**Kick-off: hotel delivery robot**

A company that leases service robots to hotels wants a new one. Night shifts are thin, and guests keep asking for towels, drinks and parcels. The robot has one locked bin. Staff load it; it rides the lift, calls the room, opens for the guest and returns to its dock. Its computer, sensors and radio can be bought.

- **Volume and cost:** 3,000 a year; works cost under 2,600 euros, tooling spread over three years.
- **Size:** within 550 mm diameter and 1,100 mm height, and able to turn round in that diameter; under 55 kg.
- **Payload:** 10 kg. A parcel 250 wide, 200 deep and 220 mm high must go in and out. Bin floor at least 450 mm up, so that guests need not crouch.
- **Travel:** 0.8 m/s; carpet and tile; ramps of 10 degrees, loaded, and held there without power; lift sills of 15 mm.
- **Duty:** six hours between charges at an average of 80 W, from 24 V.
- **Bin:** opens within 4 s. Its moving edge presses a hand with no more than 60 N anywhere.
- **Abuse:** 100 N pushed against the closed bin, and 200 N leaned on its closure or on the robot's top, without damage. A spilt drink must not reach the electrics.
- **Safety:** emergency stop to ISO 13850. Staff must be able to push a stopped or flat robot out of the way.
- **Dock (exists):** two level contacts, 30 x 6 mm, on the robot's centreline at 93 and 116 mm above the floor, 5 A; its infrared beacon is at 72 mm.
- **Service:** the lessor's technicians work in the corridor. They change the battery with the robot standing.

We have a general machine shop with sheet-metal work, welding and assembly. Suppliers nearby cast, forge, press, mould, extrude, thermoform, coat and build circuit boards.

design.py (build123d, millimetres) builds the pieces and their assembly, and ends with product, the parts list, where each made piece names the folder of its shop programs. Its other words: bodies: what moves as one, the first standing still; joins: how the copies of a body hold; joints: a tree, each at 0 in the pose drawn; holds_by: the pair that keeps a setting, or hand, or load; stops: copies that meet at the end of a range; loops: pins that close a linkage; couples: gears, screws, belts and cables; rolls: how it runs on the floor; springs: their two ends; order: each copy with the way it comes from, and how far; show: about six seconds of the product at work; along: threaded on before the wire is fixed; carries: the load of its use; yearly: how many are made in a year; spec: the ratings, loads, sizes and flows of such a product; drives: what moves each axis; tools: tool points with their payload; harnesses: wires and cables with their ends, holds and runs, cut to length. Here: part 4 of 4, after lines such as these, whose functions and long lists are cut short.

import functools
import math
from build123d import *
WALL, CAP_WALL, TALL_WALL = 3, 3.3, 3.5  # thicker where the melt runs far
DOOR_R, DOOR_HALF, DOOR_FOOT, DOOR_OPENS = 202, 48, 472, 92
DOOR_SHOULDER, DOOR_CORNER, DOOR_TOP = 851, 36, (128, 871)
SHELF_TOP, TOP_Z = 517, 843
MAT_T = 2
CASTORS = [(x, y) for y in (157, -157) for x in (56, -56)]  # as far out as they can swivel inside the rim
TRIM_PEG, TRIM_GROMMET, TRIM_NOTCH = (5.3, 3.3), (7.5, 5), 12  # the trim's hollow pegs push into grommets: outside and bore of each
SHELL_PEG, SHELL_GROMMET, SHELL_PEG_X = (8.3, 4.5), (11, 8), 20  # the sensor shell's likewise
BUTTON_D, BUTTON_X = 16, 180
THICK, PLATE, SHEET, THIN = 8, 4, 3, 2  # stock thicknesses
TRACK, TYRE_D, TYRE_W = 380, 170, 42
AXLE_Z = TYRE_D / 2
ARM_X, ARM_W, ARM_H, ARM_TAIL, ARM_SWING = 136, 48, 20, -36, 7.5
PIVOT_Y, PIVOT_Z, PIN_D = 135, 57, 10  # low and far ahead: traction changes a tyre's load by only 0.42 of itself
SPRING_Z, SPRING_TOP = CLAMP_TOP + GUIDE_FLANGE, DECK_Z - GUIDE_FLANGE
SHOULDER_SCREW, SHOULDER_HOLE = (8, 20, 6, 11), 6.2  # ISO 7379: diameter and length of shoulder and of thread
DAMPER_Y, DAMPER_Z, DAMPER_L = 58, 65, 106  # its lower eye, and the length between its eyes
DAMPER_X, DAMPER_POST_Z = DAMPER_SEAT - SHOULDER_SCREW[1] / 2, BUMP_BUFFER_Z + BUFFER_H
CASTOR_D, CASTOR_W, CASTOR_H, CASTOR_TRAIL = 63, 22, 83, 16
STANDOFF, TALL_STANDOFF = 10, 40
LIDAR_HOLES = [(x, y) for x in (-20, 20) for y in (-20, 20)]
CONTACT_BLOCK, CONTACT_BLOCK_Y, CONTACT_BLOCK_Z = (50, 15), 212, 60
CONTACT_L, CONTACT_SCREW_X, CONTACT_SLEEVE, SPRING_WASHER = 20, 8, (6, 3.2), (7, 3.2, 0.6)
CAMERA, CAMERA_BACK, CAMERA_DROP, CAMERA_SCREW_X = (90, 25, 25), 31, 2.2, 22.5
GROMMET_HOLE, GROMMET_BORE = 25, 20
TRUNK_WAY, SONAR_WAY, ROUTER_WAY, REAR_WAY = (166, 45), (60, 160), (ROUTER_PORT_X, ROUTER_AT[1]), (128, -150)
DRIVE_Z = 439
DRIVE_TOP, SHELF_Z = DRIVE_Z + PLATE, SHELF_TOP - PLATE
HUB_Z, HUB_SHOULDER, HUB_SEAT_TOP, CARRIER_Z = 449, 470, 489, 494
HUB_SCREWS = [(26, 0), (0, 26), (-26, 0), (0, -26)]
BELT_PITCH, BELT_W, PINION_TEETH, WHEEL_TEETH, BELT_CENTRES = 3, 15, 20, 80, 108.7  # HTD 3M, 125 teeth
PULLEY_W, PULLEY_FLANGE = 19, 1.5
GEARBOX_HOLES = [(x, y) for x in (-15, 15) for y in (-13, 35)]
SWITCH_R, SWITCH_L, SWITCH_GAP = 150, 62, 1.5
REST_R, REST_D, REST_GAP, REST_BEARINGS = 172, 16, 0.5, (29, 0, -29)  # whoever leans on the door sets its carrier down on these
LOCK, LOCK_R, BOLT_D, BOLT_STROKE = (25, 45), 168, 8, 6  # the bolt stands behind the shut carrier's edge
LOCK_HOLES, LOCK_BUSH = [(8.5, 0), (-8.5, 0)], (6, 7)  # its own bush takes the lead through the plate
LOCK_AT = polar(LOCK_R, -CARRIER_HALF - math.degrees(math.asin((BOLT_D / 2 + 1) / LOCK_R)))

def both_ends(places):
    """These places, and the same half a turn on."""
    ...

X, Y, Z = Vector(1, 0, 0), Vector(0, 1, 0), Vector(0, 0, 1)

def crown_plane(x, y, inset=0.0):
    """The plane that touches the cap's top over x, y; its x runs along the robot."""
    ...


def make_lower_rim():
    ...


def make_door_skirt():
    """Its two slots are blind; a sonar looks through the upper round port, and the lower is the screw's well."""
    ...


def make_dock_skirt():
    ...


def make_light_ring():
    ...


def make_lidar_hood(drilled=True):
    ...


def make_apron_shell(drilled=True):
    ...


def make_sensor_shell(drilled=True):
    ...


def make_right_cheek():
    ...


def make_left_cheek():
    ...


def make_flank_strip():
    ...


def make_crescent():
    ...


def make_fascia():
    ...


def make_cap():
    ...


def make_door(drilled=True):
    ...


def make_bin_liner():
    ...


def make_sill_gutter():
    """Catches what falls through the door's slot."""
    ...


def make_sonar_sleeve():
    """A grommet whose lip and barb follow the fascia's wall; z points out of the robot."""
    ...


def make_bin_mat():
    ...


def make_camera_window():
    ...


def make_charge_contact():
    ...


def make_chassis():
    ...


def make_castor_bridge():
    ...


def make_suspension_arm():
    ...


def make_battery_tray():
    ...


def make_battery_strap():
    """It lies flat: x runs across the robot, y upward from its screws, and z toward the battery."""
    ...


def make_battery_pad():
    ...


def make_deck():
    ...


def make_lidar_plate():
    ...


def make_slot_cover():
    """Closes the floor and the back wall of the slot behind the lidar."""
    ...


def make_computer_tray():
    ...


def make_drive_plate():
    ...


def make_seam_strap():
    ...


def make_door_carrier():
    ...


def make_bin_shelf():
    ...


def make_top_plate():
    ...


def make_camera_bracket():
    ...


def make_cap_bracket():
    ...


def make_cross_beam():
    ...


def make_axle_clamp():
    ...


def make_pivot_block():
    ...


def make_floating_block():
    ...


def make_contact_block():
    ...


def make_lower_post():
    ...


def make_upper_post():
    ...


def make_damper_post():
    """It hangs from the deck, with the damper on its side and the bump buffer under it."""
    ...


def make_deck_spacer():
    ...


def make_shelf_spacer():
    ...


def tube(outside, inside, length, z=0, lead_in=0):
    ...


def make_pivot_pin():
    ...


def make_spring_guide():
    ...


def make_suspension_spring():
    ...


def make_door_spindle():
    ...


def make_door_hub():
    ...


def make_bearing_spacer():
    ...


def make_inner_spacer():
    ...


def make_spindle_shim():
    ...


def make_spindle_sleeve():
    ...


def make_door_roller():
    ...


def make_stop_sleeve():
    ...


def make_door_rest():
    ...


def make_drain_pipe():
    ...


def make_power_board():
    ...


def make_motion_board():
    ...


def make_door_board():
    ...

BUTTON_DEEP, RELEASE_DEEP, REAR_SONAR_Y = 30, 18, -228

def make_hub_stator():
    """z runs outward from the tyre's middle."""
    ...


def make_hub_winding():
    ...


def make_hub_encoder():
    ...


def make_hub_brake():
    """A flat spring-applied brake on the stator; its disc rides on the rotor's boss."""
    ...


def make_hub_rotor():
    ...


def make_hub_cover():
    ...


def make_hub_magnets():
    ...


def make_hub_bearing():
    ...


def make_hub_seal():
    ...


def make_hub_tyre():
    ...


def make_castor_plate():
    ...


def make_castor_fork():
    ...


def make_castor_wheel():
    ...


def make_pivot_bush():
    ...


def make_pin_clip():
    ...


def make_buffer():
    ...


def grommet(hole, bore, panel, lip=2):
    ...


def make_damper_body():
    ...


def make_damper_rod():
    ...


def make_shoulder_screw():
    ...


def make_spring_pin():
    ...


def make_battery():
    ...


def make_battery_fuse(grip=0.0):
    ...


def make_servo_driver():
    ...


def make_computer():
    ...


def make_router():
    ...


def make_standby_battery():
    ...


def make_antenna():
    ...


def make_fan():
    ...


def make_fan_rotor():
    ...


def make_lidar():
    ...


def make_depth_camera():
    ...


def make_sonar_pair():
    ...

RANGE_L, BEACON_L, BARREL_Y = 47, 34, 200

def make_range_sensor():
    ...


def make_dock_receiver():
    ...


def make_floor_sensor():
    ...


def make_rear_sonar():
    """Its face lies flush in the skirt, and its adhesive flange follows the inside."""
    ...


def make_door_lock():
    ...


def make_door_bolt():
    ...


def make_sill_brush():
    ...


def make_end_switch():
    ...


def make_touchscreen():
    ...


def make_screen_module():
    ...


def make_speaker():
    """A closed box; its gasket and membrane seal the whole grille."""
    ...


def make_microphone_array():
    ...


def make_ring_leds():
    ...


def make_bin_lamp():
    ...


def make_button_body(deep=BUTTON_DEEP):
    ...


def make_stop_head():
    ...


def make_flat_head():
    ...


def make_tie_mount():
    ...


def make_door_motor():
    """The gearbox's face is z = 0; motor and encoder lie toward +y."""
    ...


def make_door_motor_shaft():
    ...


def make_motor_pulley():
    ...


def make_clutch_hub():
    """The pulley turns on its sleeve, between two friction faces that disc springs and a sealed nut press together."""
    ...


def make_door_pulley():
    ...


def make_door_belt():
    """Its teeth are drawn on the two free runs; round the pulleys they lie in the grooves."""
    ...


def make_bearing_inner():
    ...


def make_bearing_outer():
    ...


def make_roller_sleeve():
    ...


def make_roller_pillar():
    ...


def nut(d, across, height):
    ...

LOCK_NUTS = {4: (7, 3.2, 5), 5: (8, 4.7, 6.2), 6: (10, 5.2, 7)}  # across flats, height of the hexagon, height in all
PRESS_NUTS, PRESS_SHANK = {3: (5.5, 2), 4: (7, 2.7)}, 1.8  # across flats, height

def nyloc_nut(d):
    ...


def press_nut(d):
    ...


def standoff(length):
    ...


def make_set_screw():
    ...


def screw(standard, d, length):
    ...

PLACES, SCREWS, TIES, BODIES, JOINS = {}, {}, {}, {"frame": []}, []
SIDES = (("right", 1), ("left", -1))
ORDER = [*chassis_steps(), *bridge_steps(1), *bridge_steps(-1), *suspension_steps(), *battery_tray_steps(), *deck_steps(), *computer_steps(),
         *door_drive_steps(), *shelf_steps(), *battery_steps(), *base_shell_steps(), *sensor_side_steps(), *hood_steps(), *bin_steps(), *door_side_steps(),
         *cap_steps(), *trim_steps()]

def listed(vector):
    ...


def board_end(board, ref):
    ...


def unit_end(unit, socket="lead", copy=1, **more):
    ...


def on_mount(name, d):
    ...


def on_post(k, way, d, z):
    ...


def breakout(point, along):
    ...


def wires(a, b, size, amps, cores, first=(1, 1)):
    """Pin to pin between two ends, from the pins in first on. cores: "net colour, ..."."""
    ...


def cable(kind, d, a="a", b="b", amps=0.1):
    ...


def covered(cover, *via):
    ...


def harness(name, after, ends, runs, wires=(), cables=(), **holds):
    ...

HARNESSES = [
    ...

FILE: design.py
    harness("Trunk", "@top plate",
            {"usb": unit_end("Computer", "camera"), "lan": unit_end("Computer", "screen"), "board": board_end("Door", "J6"), "camera": unit_end("Depth camera", "data"),
             "data": unit_end("Screen module", "data"), "supply": unit_end("Screen module", "supply"), "lamp": unit_end("Bin lamp", "plug")},
            [["usb", 110, [40, 95, 344], "post"], ["lan", 70, "post"], covered("braid", "post", 130, [148, 70, 362], "foot"), ["board", 80, [146, 28, 390], "foot"],
             covered("braid", "foot", 195, [*TRUNK_WAY, DRIVE_Z], [*TRUNK_WAY, SHELF_TOP], "low", 92, "middle", 92, "high", 80, "head"),
             covered("braid", "head", 85, [154, 60, 863], "top"), ["top", 115, [102, 155, 870], "camera"],
             ["top", 260, [85, 128, 866], [15, 100, 866], "data"], ["top", 260, [70, 130, 872], [-5, 115, 880], "supply"],  # slack, so that the lifted cap can be unplugged
             ["head", 105, [145, 35, 862], "roof", 80, [88, -52, 858], "lamp"]],
            wires("board", "lamp", "AWG24", 0.1, "+24V red, LAMP blue") + wires("board", "supply", "AWG24", 0.35, "+24V red, GND black", (3, 1)),
            [cable("USB cable", 4, "usb", "camera", 0.6), cable("Cat6", 4, "lan", "data")],
            post=on_mount("post", 8.5), foot=breakout((*TRUNK_WAY, 412), Z), low=on_post(1, Y, 8.5, 590), middle=on_post(1, Y, 8.5, 680), high=on_post(1, Y, 8.5, 770),
            head=breakout((*TRUNK_WAY, 838), Z), top=on_mount("trunk", 8.5), roof=on_mount("lamp", 2.4)),
]


# ---------------------------------------------------------------- the pieces

WHITE, GREY, BLACK = "#f1efe6 plastic", "#47464f plastic", "#0c0c0e plastic"
STEEL, TURNING_STEEL, SHEET_ALUMINIUM, PROFILE, ACETAL = "mild steel S235", "free-cutting steel 11SMnPb30", "aluminium 5052-H32", "aluminium 6061-T6", "acetal (POM)"
MADE = {
    ("ABS", BLACK): ["Lower rim", "Sill gutter"],
    ("PVC", BLACK): ["Drain pipe"],
    ("ABS", WHITE): ["Door skirt", "Dock skirt", "Lidar hood", "Bin liner"],
    ("ABS", GREY): ["Apron shell", "Sensor shell", "Right cheek", "Left cheek", "Flank strip"],
    ("PC-ABS", WHITE): ["Cap", "Fascia"],
    ("PC", "#e4e8e6 plastic"): ["Light ring"],
    ("PC", GREY): ["Crescent"],
    ("PC", BLACK): ["Door"],  # smoked, so the lamp glows through it
    ("acrylic", BLACK): ["Camera window"],
    ("silicone", "#dcdad2 rubber"): ["Sonar sleeve"],
    ("silicone", "black rubber"): ["Bin mat"],
    ("rubber EPDM", "black rubber"): ["Stop sleeve"],
    ("foam", "black rubber"): ["Battery pad"],
    (STEEL, "zinc steel"): ["Chassis", "Castor bridge", "Suspension arm", "Cross beam", "Battery tray", "Battery strap", "Deck", "Computer tray", "Seam strap",
                            "Door carrier", "Camera bracket", "Cap bracket"],
    (SHEET_ALUMINIUM, "aluminium"): ["Lidar plate", "Drive plate", "Bin shelf"],
    (SHEET_ALUMINIUM, "#f1efe6 paint"): ["Slot cover"],
    (SHEET_ALUMINIUM, "black anodised aluminium"): ["Top plate"],
    (PROFILE, "aluminium"): ["Axle clamp", "Pivot block", "Floating block", "Lower post", "Upper post", "Damper post", "Door hub", "Bearing spacer", "Inner spacer", "Spindle sleeve", "Spindle shim"],
    (TURNING_STEEL, "zinc steel"): ["Deck spacer", "Shelf spacer", "Pivot pin", "Door spindle"],
    (ACETAL, "white plastic"): ["Spring guide"],
    (ACETAL, "black plastic"): ["Contact block", "Door roller", "Door rest"],
    ("brass C360", "nickel"): ["Charge contact"],
    ("spring steel", "blackened steel"): ["Suspension spring"],
    ("FR4", "green"): ["Power board", "Motion board", "Door board"],
}


def thread(d, pitch, start, end, places=((0, 0),), male=False):
    return [{"male": male, "d": d, "pitch": pitch, "from": [x, y, start], "to": [x, y, end]} for x, y in places]


def unit(name, material, finish, grams, **more):
    return {"bought": name, "material": material, "finish": finish, "grams": grams, **more}


HUB_MOTOR = "hub servo motor 24 V 200 W, 6 N m, solid tyre 170 x 42, with Hall sensors, 4096-count encoder and spring-applied brake 6 N m"
CASTOR = "swivel castor, top plate 60 x 60, 63 x 22 polyurethane, trail 16, 50 kg"
DOOR_MOTOR = "worm gear motor 24 V 30 rpm, 1.8 N m, 58 x 40, shaft 8 x 28, with encoder"
PANEL = "7 inch Android touch panel 24 V 8 W, with audio amplifier"
RADIO = "4G and Wi-Fi router, USB 5 V 4 W, with three antennas"
STOP_BUTTON = "emergency stop button 16 mm, 30 mm head, twist release, 3 NC, 3 A"
POWER_BUTTON = "panel push button 16 mm, latching, 36 V 5 A"
RELEASE_BUTTON = "panel push button 16 mm, momentary, short body, black, 36 V 2 A, with leads"
DAMPER = "hydraulic damper 15 mm, stroke 30, 0.4 N s/mm both ways, 800 N, with rubber-bushed eyes"  # half of critical at the wheel
CLUTCH = "friction torque limiter 1.6 N m, bore 8, with timing pulley HTD 3M, 20 teeth, 15 mm belt"  # a hand moves the door with 32 N, with or without power
DOOR_LOCK = "solenoid bolt 24 V 3 W, continuous duty, spring-extended, bolt 8, stroke 6, 500 N side load, with lead"
COOLING_FAN = "fan 60 x 15, 12 V 1.5 W"
BOUGHT = {
    "Hub stator": unit(HUB_MOTOR, "steel", "steel", 1000),
    "Hub winding": unit(HUB_MOTOR, "copper", "copper", 340),
    "Hub encoder": unit(HUB_MOTOR, "FR4", "green plastic", 15),
    "Hub brake": unit(HUB_MOTOR, "steel", "blackened steel", 450),
    "Hub rotor": unit(HUB_MOTOR, "aluminium", "black paint", 560),
    "Hub magnets": unit(HUB_MOTOR, "steel", "nickel", 155),
    "Hub cover": unit(HUB_MOTOR, "aluminium", "black paint", 135),
    "Hub bearing": unit(HUB_MOTOR, "steel", "steel", 39),
    "Hub seal": unit(HUB_MOTOR, "rubber NBR", "black rubber", 4),
    "Hub tyre": unit(HUB_MOTOR, "rubber", "black rubber", 470),
    "Castor plate": unit(CASTOR, "steel", "zinc steel", 100),
    "Castor fork": unit(CASTOR, "steel", "zinc steel", 120),
    "Castor wheel": unit(CASTOR, "polyurethane", "grey plastic", 70),
    "Pivot bush": unit("sintered bronze flanged bush 10 x 16 x 10", "sintered bronze", "bronze", 12),
    "Pin clip": {"bought": "DIN6799 8"},
    "Buffer": unit("rubber buffer 20 x 20, 70 Shore A, with one stud M6 x 12", "rubber", "black rubber", 15, threads=thread(6, 1, 0, -12, male=True)),
    "Damper body": unit(DAMPER, "steel", "black paint", 60),
    "Damper rod": unit(DAMPER, "steel", "chrome", 28),
    "Shoulder screw": unit("shoulder screw 8 x 20, M6, ISO 7379, 12.9", "alloy steel 12.9", "blackened steel", 15.1, threads=thread(6, 1, 0, -SHOULDER_SCREW[3], male=True)),
    "Spring pin": unit("slotted spring pin ISO 8752 3 x 10, heavy duty, 6.32 kN", "spring steel", "blackened steel", 0.33, flexible=True),
    "Deck grommet": unit("rubber grommet 25 x 20 x 3", "rubber", "black rubber", 2),
    "Plate grommet": unit("rubber grommet 25 x 20 x 4", "rubber", "black rubber", 2),
    "Strip grommet": unit("rubber grommet 7.5 x 5 x 2", "rubber", "black rubber", 0.2),
    "Crescent grommet": unit("rubber grommet 7.5 x 5 x 4", "rubber", "black rubber", 0.2),
    "Shell grommet": unit("rubber grommet 11 x 8 x 4", "rubber", "black rubber", 0.5),
    "Sill brush": unit("self-adhesive brush strip, back 3, nylon bristles 7, 275 long", "PA6", "grey plastic", 2, flexible=True),
    "Contact sleeve": unit("brass spacer sleeve 6 x 3.2 x 15", "brass", "nickel", 2.6),
    "Spring washer": unit("conical spring washer DIN 6796 M3", "spring steel", "zinc steel", 0.15),
    "Tie mount": unit("self-adhesive cable tie mount 19 x 19", "PA6", "white plastic", 1),
    "Battery": unit("LiFePO4 battery pack 25.6 V 20 Ah with protection board (BMS), thermistor, CAN charge gauge, blade fuse holder and XT60 socket", "ABS", "#27508f plastic", 5000),
    "Battery fuse": unit("blade fuse ATO 20 A, 58 V", "PA6", "yellow plastic", 1.5),
    "Standby battery": unit("NiMH battery pack 24 V 0.3 Ah in a flanged case, with resettable fuse and JST PH socket", "ABS", "black plastic", 170),
    "Servo driver": unit("dual hub servo driver 24 V, 2 x 15 A, CAN", "aluminium", "black paint", 430),
    "Computer": unit("fanless industrial computer 12 V 20 W", "aluminium", "dark grey paint", 800),
    "Router": unit(RADIO, "aluminium", "dark grey paint", 160),
    "Antenna": unit(RADIO, "ABS", "black plastic", 10),
    "Fan": unit(COOLING_FAN, "PBT", "black plastic", 30),
    "Fan rotor": unit(COOLING_FAN, "PBT", "black plastic", 15),
    "Lidar": unit("2D lidar 25 m, 270 degrees, 12 V 4 W, Ethernet", "aluminium", "black plastic", 220, threads=thread(3, 0.5, 0, 7, LIDAR_HOLES)),
    "Depth camera": unit("stereo depth camera 90 x 25 x 25, USB 5 V 3 W", "aluminium", "dark grey paint", 75, threads=thread(3, 0.5, 0, -5.5, both_ends([(CAMERA_SCREW_X, 0)]))),
    "Sonar pair": unit("ultrasonic range module 5 V, two 16 mm transducers", "aluminium", "black plastic", 9),
    "Range sensor": unit("infrared range sensor M12 x 1, 5 V, with lead", "brass", "black plastic", 20, threads=thread(12, 1, 0, RANGE_L, male=True)),
    "Dock receiver": unit("infrared beacon receiver M8 x 1, 5 V, with lead", "brass", "black plastic", 10, threads=thread(8, 1, 0, BEACON_L, male=True)),
    "Floor sensor": unit("diffuse infrared proximity sensor M8 x 1, 5 V, 60 mm, with lead", "brass", "nickel", 10, threads=thread(8, 1, 0, BEACON_L, male=True)),
    "Rear sonar": unit("sealed ultrasonic range sensor 5 V, 12 mm face, 100 degree beam, with adhesive flange", "ABS", WHITE, 8),
    "Door lock": unit(DOOR_LOCK, "steel", "zinc steel", 115, threads=thread(3, 0.5, 0, 6, LOCK_HOLES)),
    "Door bolt": unit(DOOR_LOCK, "steel", "steel", 14),
    "End switch": unit("inductive proximity sensor M8 x 1, 24 V NPN, 2 mm, with lead", "brass", "nickel", 18, threads=thread(8, 1, 0, SWITCH_L, male=True)),
    "Lock nut M8": unit("sensor lock nut M8 x 1", "brass", "nickel", 3, threads=thread(8, 1, 0, 4)),
    "Lock nut M12": unit("sensor lock nut M12 x 1", "brass", "nickel", 4, threads=thread(12, 1, 0, 4)),
    "Touchscreen": unit(PANEL, "glass", "#39465c plastic", 110),
    "Screen module": unit(PANEL, "steel", "zinc steel", 330),
    "Speaker": unit("box speaker 84 x 34 x 14, 4 ohm 3 W, with adhesive gasket and waterproof membrane", "ABS", "black plastic", 35),
    "Microphone array": unit("7-microphone array, USB 5 V, with adhesive foam gasket", "FR4", "black plastic", 20),
    "Ring LEDs": unit("self-adhesive addressable RGB LED strip 12 V 3 W, 3.3 V data, 10 x 700", "silicone", "white plastic", 20, flexible=True),
    "Bin lamp": unit("self-adhesive white LED bar 24 V 2 W", "PC", "white plastic", 18),
    "Stop button": unit(STOP_BUTTON, "PA6", "yellow plastic", 14, threads=thread(BUTTON_D, 1, 0, -14, male=True)),
    "Stop head": unit(STOP_BUTTON, "PA6", "red plastic", 6),
    "Power button": unit(POWER_BUTTON, "stainless steel", "stainless steel", 14, threads=thread(BUTTON_D, 1, 0, -14, male=True)),
    "Power head": unit(POWER_BUTTON, "stainless steel", "stainless steel", 5),
    "Release button": unit(RELEASE_BUTTON, "aluminium", "black anodised aluminium", 10, threads=thread(BUTTON_D, 1, 0, -14, male=True)),
    "Release head": unit(RELEASE_BUTTON, "aluminium", "black anodised aluminium", 3),
    "Button nut": unit("panel nut M16 x 1", "brass", "nickel", 3, threads=thread(BUTTON_D, 1, 0, 3)),
    "Door motor": unit(DOOR_MOTOR, "zinc alloy", "zinc alloy", 400, threads=thread(4, 0.7, 0, -8, GEARBOX_HOLES)),
    "Door motor shaft": unit(DOOR_MOTOR, "steel", "steel", 22),
    "Motor pulley": unit(CLUTCH, "aluminium", "aluminium", 8),
    "Clutch hub": unit(CLUTCH, "steel", "blackened steel", 50, threads=[{"male": False, "d": 4, "pitch": 0.7, "from": [9, 0, -3.5], "to": [4, 0, -3.5]}]),
    "Door pulley": unit("timing pulley HTD 3M, 80 teeth, 15 mm belt, bore 40, 4 x M4", "aluminium", "aluminium", 165, threads=thread(4, 0.7, PULLEY_W, 0, HUB_SCREWS)),
    "Door belt": unit("timing belt HTD 3M, 15 wide, endless, 375 long, 125 teeth", "rubber", "black rubber", 15, flexible=True),
    "Set screw": {"bought": "ISO4026 M4x6"},
    "Bearing inner": {"bought": "BEARING 6002"},
    "Bearing outer": {"bought": "BEARING 6002"},
    "Roller sleeve": unit("steel spacer sleeve 7 x 4.3 x 6", "steel", "zinc steel", 1.2),
    "Washer M4": {"bought": "ISO7089 M4"},
    "Large washer M4": {"bought": "ISO7093 M4"},
    "Skirt screw": {"bought": "ISO7380 M4x10", "finish": "stainless steel"},
    "Roller pillar": unit("aluminium spacer sleeve 12 x 4.3 x 20", "aluminium", "black anodised aluminium", 5),
    **{f"Nyloc nut M{d}": {"bought": f"ISO10511 M{d}"} for d in LOCK_NUTS},
    **{f"Press nut M{d}": unit(f"knurled press nut M{d}, hardened", "steel", "zinc steel", grams, threads=thread(d, pitch, -PRESS_SHANK, PRESS_NUTS[d][1]))
       for d, pitch, grams in ((3, 0.5, 0.5), (4, 0.7, 0.9))},
    **{name: unit(f"hexagon standoff M3 x {length}, male and female", "brass", "brass", length / 5, threads=thread(3, 0.5, 0, -6, male=True) + thread(3, 0.5, length, length - 6.5))
       for name, length in (("Standoff", STANDOFF), ("Tall standoff", TALL_STANDOFF))},
}


def copies(piece, shape=None):
    shape = shape or screw(*SCREWS[piece][1:])
    return [location * shape for location in PLACES[piece]]


def hinge(name, on, moves, point, axis, **more):
    return {"name": name, "type": "hinge", "on": on, "moves": moves, "at": list(point), "axis": list(axis), **more}


if __name__ == "__main__":
    assembly = Compound(children=[
        *copies("Battery strap", make_battery_strap()),  # Battery strap
        *copies("Battery pad", make_battery_pad()),  # Battery pad
        *copies("Chassis", make_chassis()),  # Chassis
        *copies("Spring pin", make_spring_pin()),  # Spring pin
        *copies("Buffer", make_buffer()),  # Buffer
        *copies("Nyloc nut M6", nyloc_nut(6)),  # Nyloc nut M6
        *copies("Nyloc nut M5", nyloc_nut(5)),  # Nyloc nut M5
        *copies("Castor bridge", make_castor_bridge()),  # Castor bridge
        *copies("Deck spacer", make_deck_spacer()),  # Deck spacer
        *copies("Pivot block", make_pivot_block()),  # Pivot block
        *copies("Floating block", make_floating_block()),  # Floating block
        *copies("Pivot bush", make_pivot_bush()),  # Pivot bush
        *copies("Castor plate", make_castor_plate()),  # Castor plate
        *copies("Castor fork", make_castor_fork()),  # Castor fork
        *copies("Castor wheel", make_castor_wheel()),  # Castor wheel
        *copies("Hub stator", make_hub_stator()),  # Hub stator
        *copies("Hub winding", make_hub_winding()),  # Hub winding
        *copies("Hub encoder", make_hub_encoder()),  # Hub encoder
        *copies("Hub brake", make_hub_brake()),  # Hub brake
        *copies("Hub rotor", make_hub_rotor()),  # Hub rotor
        *copies("Hub magnets", make_hub_magnets()),  # Hub magnets
        *copies("Hub cover", make_hub_cover()),  # Hub cover
        *copies("Hub seal", make_hub_seal()),  # Hub seal
        *copies("Hub tyre", make_hub_tyre()),  # Hub tyre
        *copies("Hub bearing", make_hub_bearing()),  # Hub bearing
        *copies("Suspension arm", make_suspension_arm()),  # Suspension arm
        *copies("Cross beam", make_cross_beam()),  # Cross beam
        *copies("Damper body", make_damper_body()),  # Damper body
        *copies("Damper rod", make_damper_rod()),  # Damper rod
        *copies("Damper post", make_damper_post()),  # Damper post
        *copies("Shoulder screw", make_shoulder_screw()),  # Shoulder screw
        *copies("Axle clamp", make_axle_clamp()),  # Axle clamp
        *copies("Pivot pin", make_pivot_pin()),  # Pivot pin
        *copies("Pin clip", make_pin_clip()),  # Pin clip
        *copies("Spring guide", make_spring_guide()),  # Spring guide
        *copies("Suspension spring", make_suspension_spring()),  # Suspension spring
        *copies("Contact block", make_contact_block()),  # Contact block
        *copies("Charge contact", make_charge_contact()),  # Charge contact
        *copies("Contact sleeve", tube(*CONTACT_SLEEVE, CONTACT_BLOCK[1])),  # Contact sleeve
        *copies("Spring washer", tube(*SPRING_WASHER)),  # Spring washer
        *copies("Range sensor", make_range_sensor()),  # Range sensor
        *copies("Dock receiver", make_dock_receiver()),  # Dock receiver
        *copies("Floor sensor", make_floor_sensor()),  # Floor sensor
        *copies("Rear sonar", make_rear_sonar()),  # Rear sonar
        *copies("Lock nut M12", nut(12, 17, 4)),  # Lock nut M12
        *copies("Lock nut M8", nut(8, 13, 4)),  # Lock nut M8
        *copies("Deck", make_deck()),  # Deck
        *copies("Press nut M4", press_nut(4)),  # Press nut M4
        *copies("Deck grommet", grommet(GROMMET_HOLE, GROMMET_BORE, SHEET)),  # Deck grommet
        *copies("Plate grommet", grommet(GROMMET_HOLE, GROMMET_BORE, PLATE)),  # Plate grommet
        *copies("Strip grommet", grommet(*TRIM_GROMMET, THIN, 1.2)),  # Strip grommet
        *copies("Crescent grommet", grommet(*TRIM_GROMMET, PLATE, 1.2)),  # Crescent grommet
        *copies("Shell grommet", grommet(*SHELL_GROMMET, PLATE, 1.2)),  # Shell grommet
        *copies("Lower post", make_lower_post()),  # Lower post
        *copies("Standoff", standoff(STANDOFF)),  # Standoff
        *copies("Tall standoff", standoff(TALL_STANDOFF)),  # Tall standoff
        *copies("Slot cover", make_slot_cover()),  # Slot cover
        *copies("Tie mount", make_tie_mount()),  # Tie mount
        *copies("Lidar plate", make_lidar_plate()),  # Lidar plate
        *copies("Lidar", make_lidar()),  # Lidar
        *copies("Power board", make_power_board()),  # Power board
        *copies("Motion board", make_motion_board()),  # Motion board
        *copies("Servo driver", make_servo_driver()),  # Servo driver
        *copies("Fan", make_fan()),  # Fan
        *copies("Fan rotor", make_fan_rotor()),  # Fan rotor
        *copies("Computer tray", make_computer_tray()),  # Computer tray
        *copies("Computer", make_computer()),  # Computer
        *copies("Door hub", make_door_hub()),  # Door hub
        *copies("Bearing outer", make_bearing_outer()),  # Bearing outer
        *copies("Bearing inner", make_bearing_inner()),  # Bearing inner
        *copies("Bearing spacer", make_bearing_spacer()),  # Bearing spacer
        *copies("Inner spacer", make_inner_spacer()),  # Inner spacer
        *copies("Door pulley", make_door_pulley()),  # Door pulley
        *copies("Door carrier", make_door_carrier()),  # Door carrier
        *copies("Drive plate", make_drive_plate()),  # Drive plate
        *copies("Spindle shim", make_spindle_shim()),  # Spindle shim
        *copies("Shelf spacer", make_shelf_spacer()),  # Shelf spacer
        *copies("Door spindle", make_door_spindle()),  # Door spindle
        *copies("Stop sleeve", make_stop_sleeve()),  # Stop sleeve
        *copies("Door motor", make_door_motor()),  # Door motor
        *copies("Door motor shaft", make_door_motor_shaft()),  # Door motor shaft
        *copies("Motor pulley", make_motor_pulley()),  # Motor pulley
        *copies("Clutch hub", make_clutch_hub()),  # Clutch hub
        *copies("Door lock", make_door_lock()),  # Door lock
        *copies("Door bolt", make_door_bolt()),  # Door bolt
        *copies("Door rest", make_door_rest()),  # Door rest
        *copies("Sill gutter", make_sill_gutter()),  # Sill gutter
        *copies("Drain pipe", make_drain_pipe()),  # Drain pipe
        *copies("Sill brush", make_sill_brush()),  # Sill brush
        *copies("Set screw", make_set_screw()),  # Set screw
        *copies("End switch", make_end_switch()),  # End switch
        *copies("Spindle sleeve", make_spindle_sleeve()),  # Spindle sleeve
        *copies("Door belt", make_door_belt()),  # Door belt
        *copies("Door board", make_door_board()),  # Door board
        *copies("Seam strap", make_seam_strap()),  # Seam strap
        *copies("Press nut M3", press_nut(3)),  # Press nut M3
        *copies("Router", make_router()),  # Router
        *copies("Antenna", make_antenna()),  # Antenna
        *copies("Bin shelf", make_bin_shelf()),  # Bin shelf
        *copies("Upper post", make_upper_post()),  # Upper post
        *copies("Roller sleeve", make_roller_sleeve()),  # Roller sleeve
        *copies("Door roller", make_door_roller()),  # Door roller
        *copies("Washer M4", tube(9, 4.3, 0.8)),  # Washer M4
        *copies("Nyloc nut M4", nyloc_nut(4)),  # Nyloc nut M4
        *copies("Battery tray", make_battery_tray()),  # Battery tray
        *copies("Battery", make_battery()),  # Battery
        *copies("Battery fuse", make_battery_fuse()),  # Battery fuse
        *copies("Standby battery", make_standby_battery()),  # Standby battery
        *copies("Large washer M4", tube(12, 4.3, 1)),  # Large washer M4
        *copies("Skirt screw", screw("ISO7380", 4, 10)),  # Skirt screw
        *copies("Door skirt", make_door_skirt()),  # Door skirt
        *copies("Dock skirt", make_dock_skirt()),  # Dock skirt
        *copies("Lower rim", make_lower_rim()),  # Lower rim
        *copies("Light ring", make_light_ring()),  # Light ring
        *copies("Ring LEDs", make_ring_leds()),  # Ring LEDs
        *copies("Fascia", make_fascia()),  # Fascia
        *copies("Sonar sleeve", make_sonar_sleeve()),  # Sonar sleeve
        *copies("Sonar pair", make_sonar_pair()),  # Sonar pair
        *copies("Sensor shell", make_sensor_shell()),  # Sensor shell
        *copies("Camera window", make_camera_window()),  # Camera window
        *copies("Lidar hood", make_lidar_hood()),  # Lidar hood
        *copies("Stop button", make_button_body()),  # Stop button
        *copies("Stop head", make_stop_head()),  # Stop head
        *copies("Button nut", nut(BUTTON_D, 19, 3)),  # Button nut
        *copies("Power button", make_button_body()),  # Power button
        *copies("Power head", make_flat_head()),  # Power head
        *copies("Release button", make_button_body(RELEASE_DEEP)),  # Release button
        *copies("Release head", make_flat_head()),  # Release head
        *copies("Top plate", make_top_plate()),  # Top plate
        *copies("Roller pillar", make_roller_pillar()),  # Roller pillar
        *copies("Bin lamp", make_bin_lamp()),  # Bin lamp
        *copies("Camera bracket", make_camera_bracket()),  # Camera bracket
        *copies("Depth camera", make_depth_camera()),  # Depth camera
        *copies("Bin liner", make_bin_liner()),  # Bin liner
        *copies("Bin mat", make_bin_mat()),  # Bin mat
        *copies("Door", make_door()),  # Door
        *copies("Right cheek", make_right_cheek()),  # Right cheek
        *copies("Left cheek", make_left_cheek()),  # Left cheek
        *copies("Apron shell", make_apron_shell()),  # Apron shell
        *copies("Cap", make_cap()),  # Cap
        *copies("Touchscreen", make_touchscreen()),  # Touchscreen
        *copies("Screen module", make_screen_module()),  # Screen module
        *copies("Speaker", make_speaker()),  # Speaker
        *copies("Microphone array", make_microphone_array()),  # Microphone array
        *copies("Cap bracket", make_cap_bracket()),  # Cap bracket
        *copies("Crescent", make_crescent()),  # Crescent
        *copies("Flank strip", make_flank_strip()),  # Flank strip
        *copies("Button screw M5x16"),  # Button screw M5x16
        *copies("Button screw M5x12"),  # Button screw M5x12
        *copies("Cap screw M5x16"),  # Cap screw M5x16
        *copies("Button screw M3x25"),  # Button screw M3x25
        *copies("Button screw M4x16"),  # Button screw M4x16
        *copies("Button screw M3x8"),  # Button screw M3x8
        *copies("Button screw M3x6"),  # Button screw M3x6
        *copies("Button screw M4x8"),  # Button screw M4x8
        *copies("Button screw M4x20"),  # Button screw M4x20
        *copies("Button screw M4x25"),  # Button screw M4x25

        *copies("Cap screw M4x35"),  # Cap screw M4x35
        *copies("Countersunk screw M4x16"),  # Countersunk screw M4x16
        *copies("Countersunk screw M4x8"),  # Countersunk screw M4x8
        *copies("Tapping screw 3.9x19"),  # Tapping screw 3.9x19
        *copies("Button screw M4x10"),  # Button screw M4x10
        *copies("Countersunk screw M3x8"),  # Countersunk screw M3x8
        *copies("Tapping screw 3.9x13"),  # Tapping screw 3.9x13
        *copies("Tapping screw 3.9x32"),  # Tapping screw 3.9x32
        *copies("Button screw M4x12"),  # Button screw M4x12
        *copies("Button screw M4x40"),  # Button screw M4x40
        *copies("Countersunk screw M5x12"),  # Countersunk screw M5x12
        *copies("Countersunk screw M4x12"),  # Countersunk screw M4x12
    ])

product = {
    "name": "Hotel delivery robot",
    "yearly": 3000,
    "pieces": {**{name: {"folder": name.lower().replace(" ", "_"), "material": material, "finish": finish} for (material, finish), names in MADE.items() for name in names},
               **BOUGHT, **{name: {"bought": entry[0]} for name, entry in SCREWS.items()}},
    "bodies": BODIES,
    "joins": JOINS,
    "joints": [
        hinge("suspension", "frame", "swing frame", (0, PIVOT_Y, PIVOT_Z), X, range=[-ARM_SWING, ARM_SWING]),
        *[hinge(f"{n} damper eye", "frame", f"{n} damper body", (s * DAMPER_X, DAMPER_Y, DAMPER_Z + DAMPER_L), X) for n, s in SIDES],
        *[{"name": f"{n} damper", "type": "slide", "on": f"{n} damper body", "moves": f"{n} damper rod", "at": [s * DAMPER_X, DAMPER_Y, DAMPER_Z + DAMPER_L / 2], "axis": list(Z)} for n, s in SIDES],
        *[hinge(f"{n} wheel", "swing frame", f"{n} wheel", (s * TRACK / 2, 0, AXLE_Z), -X) for n, s in SIDES],
        *[hinge(f"castor swivel {k}", "frame", f"castor fork {k}", (x, y, CASTOR_H), Z) for k, (x, y) in enumerate(CASTORS, 1)],
        *[hinge(f"castor axle {k}", f"castor fork {k}", f"castor wheel {k}", (x, y - CASTOR_TRAIL, CASTOR_D / 2), -X) for k, (x, y) in enumerate(CASTORS, 1)],
        hinge("door", "frame", "door", (0, 0, HUB_SHOULDER), -Z, range=[0, DOOR_OPENS], after={"door bolt": BOLT_STROKE}),
        {"name": "door bolt", "type": "slide", "on": "frame", "moves": "door bolt", "at": [*LOCK_AT, DRIVE_TOP + LOCK[1]], "axis": list(-Z), "range": [0, BOLT_STROKE],
         "holds_by": ["Door lock-1", "Door bolt-1"]},  # the solenoid's own spring holds it out
        hinge("door pinion", "frame", "door pinion", (0, -BELT_CENTRES, DRIVE_Z), -Z),
        *[hinge(f"roller {k}", "frame", f"roller {k}", seat.position, Z) for k, seat in enumerate(PLACES["Door roller"], 1)],
    ],
    "loops": [{"between": [f"{n} damper rod", "swing frame"], "at": [s * DAMPER_X, DAMPER_Y, DAMPER_Z], "axis": list(X)} for n, s in SIDES],
    "stops": [
        *[{"joint": "suspension", "at": ARM_SWING, "between": [f"Suspension arm-{k}", f"Buffer-{k}"]} for k in (1, 2)],
        *[{"joint": "suspension", "at": -ARM_SWING, "between": [f"Suspension arm-{k}", f"Buffer-{k + 2}"]} for k in (1, 2)],
        *[{"joint": "door", "at": angle, "between": ["Door carrier-1", f"Stop sleeve-{k}"]} for k, angle in ((1, 0), (2, DOOR_OPENS))],
    ],
    "springs": [{"copy": f"Suspension spring-{k}", "from": ["swing frame", [s * ARM_X, 0, SPRING_Z]], "to": ["frame", [s * ARM_X, 0, SPRING_TOP]]} for k, (n, s) in enumerate(SIDES, 1)],
    "couples": [{"follows": "door pinion", "drive": "door", "between": ["Motor pulley-1", "Door pulley-1"], "belt": "Door belt-1"}],
    "drives": [*[{"joint": f"{n} wheel", "by": [f"Hub stator-{k}", f"Hub rotor-{k}"], "rated": 6, "peak": 12, "speed": 607, "brake": True} for k, (n, _) in enumerate(SIDES, 1)],
               {"joint": "door", "by": ["Door motor-1", "Door motor shaft-1"], "rated": 5.3, "peak": 6.4, "speed": 36},  # through the 4 : 1 belt: the current limit, and the clutch
               {"joint": "door bolt", "by": ["Door lock-1", "Door bolt-1"], "rated": 3, "peak": 3, "speed": 60}],
    "rolls": {"along": [0, 1, 0], "wheels": [*[[f"{n} wheel", f"Hub tyre-{k}"] for k, (n, _) in enumerate(SIDES, 1)], *[[f"castor axle {k}", f"Castor wheel-{k}"] for k in (1, 2, 3, 4)]]},
    "tools": [{"on": "Bin liner-1", "at": [0, -20, SHELF_TOP + WALL + MAT_T], "payload_kg": 10}],
    "carries": [{"on": ["Bin mat-1"], "newtons": 100}],
    "harnesses": HARNESSES,
    "order": ORDER,
    "show": [{"move": {"roll": 250}, "seconds": 0.7}, {"move": {"suspension": -ARM_SWING / 2}, "seconds": 0.15}, {"move": {"suspension": 0}, "seconds": 0.15},
             {"move": {"roll": 500}, "seconds": 0.7}, {"light": True, "seconds": 0.3}, {"move": {"door bolt": BOLT_STROKE}, "seconds": 0.1},
             {"move": {"door": DOOR_OPENS}, "seconds": 2.6}, {"move": {"door": 0}, "seconds": 2.6}, {"move": {"door bolt": 0}, "seconds": 0.1},
             {"move": {f"castor swivel {k}": 180 for k in (1, 2, 3, 4)}, "seconds": 0.4}, {"move": {"roll": 0}, "seconds": 1.5}],
    "spec": {"size": [500, 500, 970], "grams": 47000, "volts": 24, "watts": 80, "run_hours": 6,
             "loads": [{"on": "Door-1", "newtons": 100, "way": [0, 1, 0], "at": [0, -DOOR_R, 800]},  # a push that would move the robot
                       {"on": "Door-1", "newtons": 200, "way": [0, 0, -1], "at": [0, -REST_R, DOOR_SHOULDER + 8]},
                       {"on": "Cap-1", "newtons": 200, "way": [0, 0, -1], "at": listed(crown_plane(0, -30).origin)}]},  # a guest leans on either
}
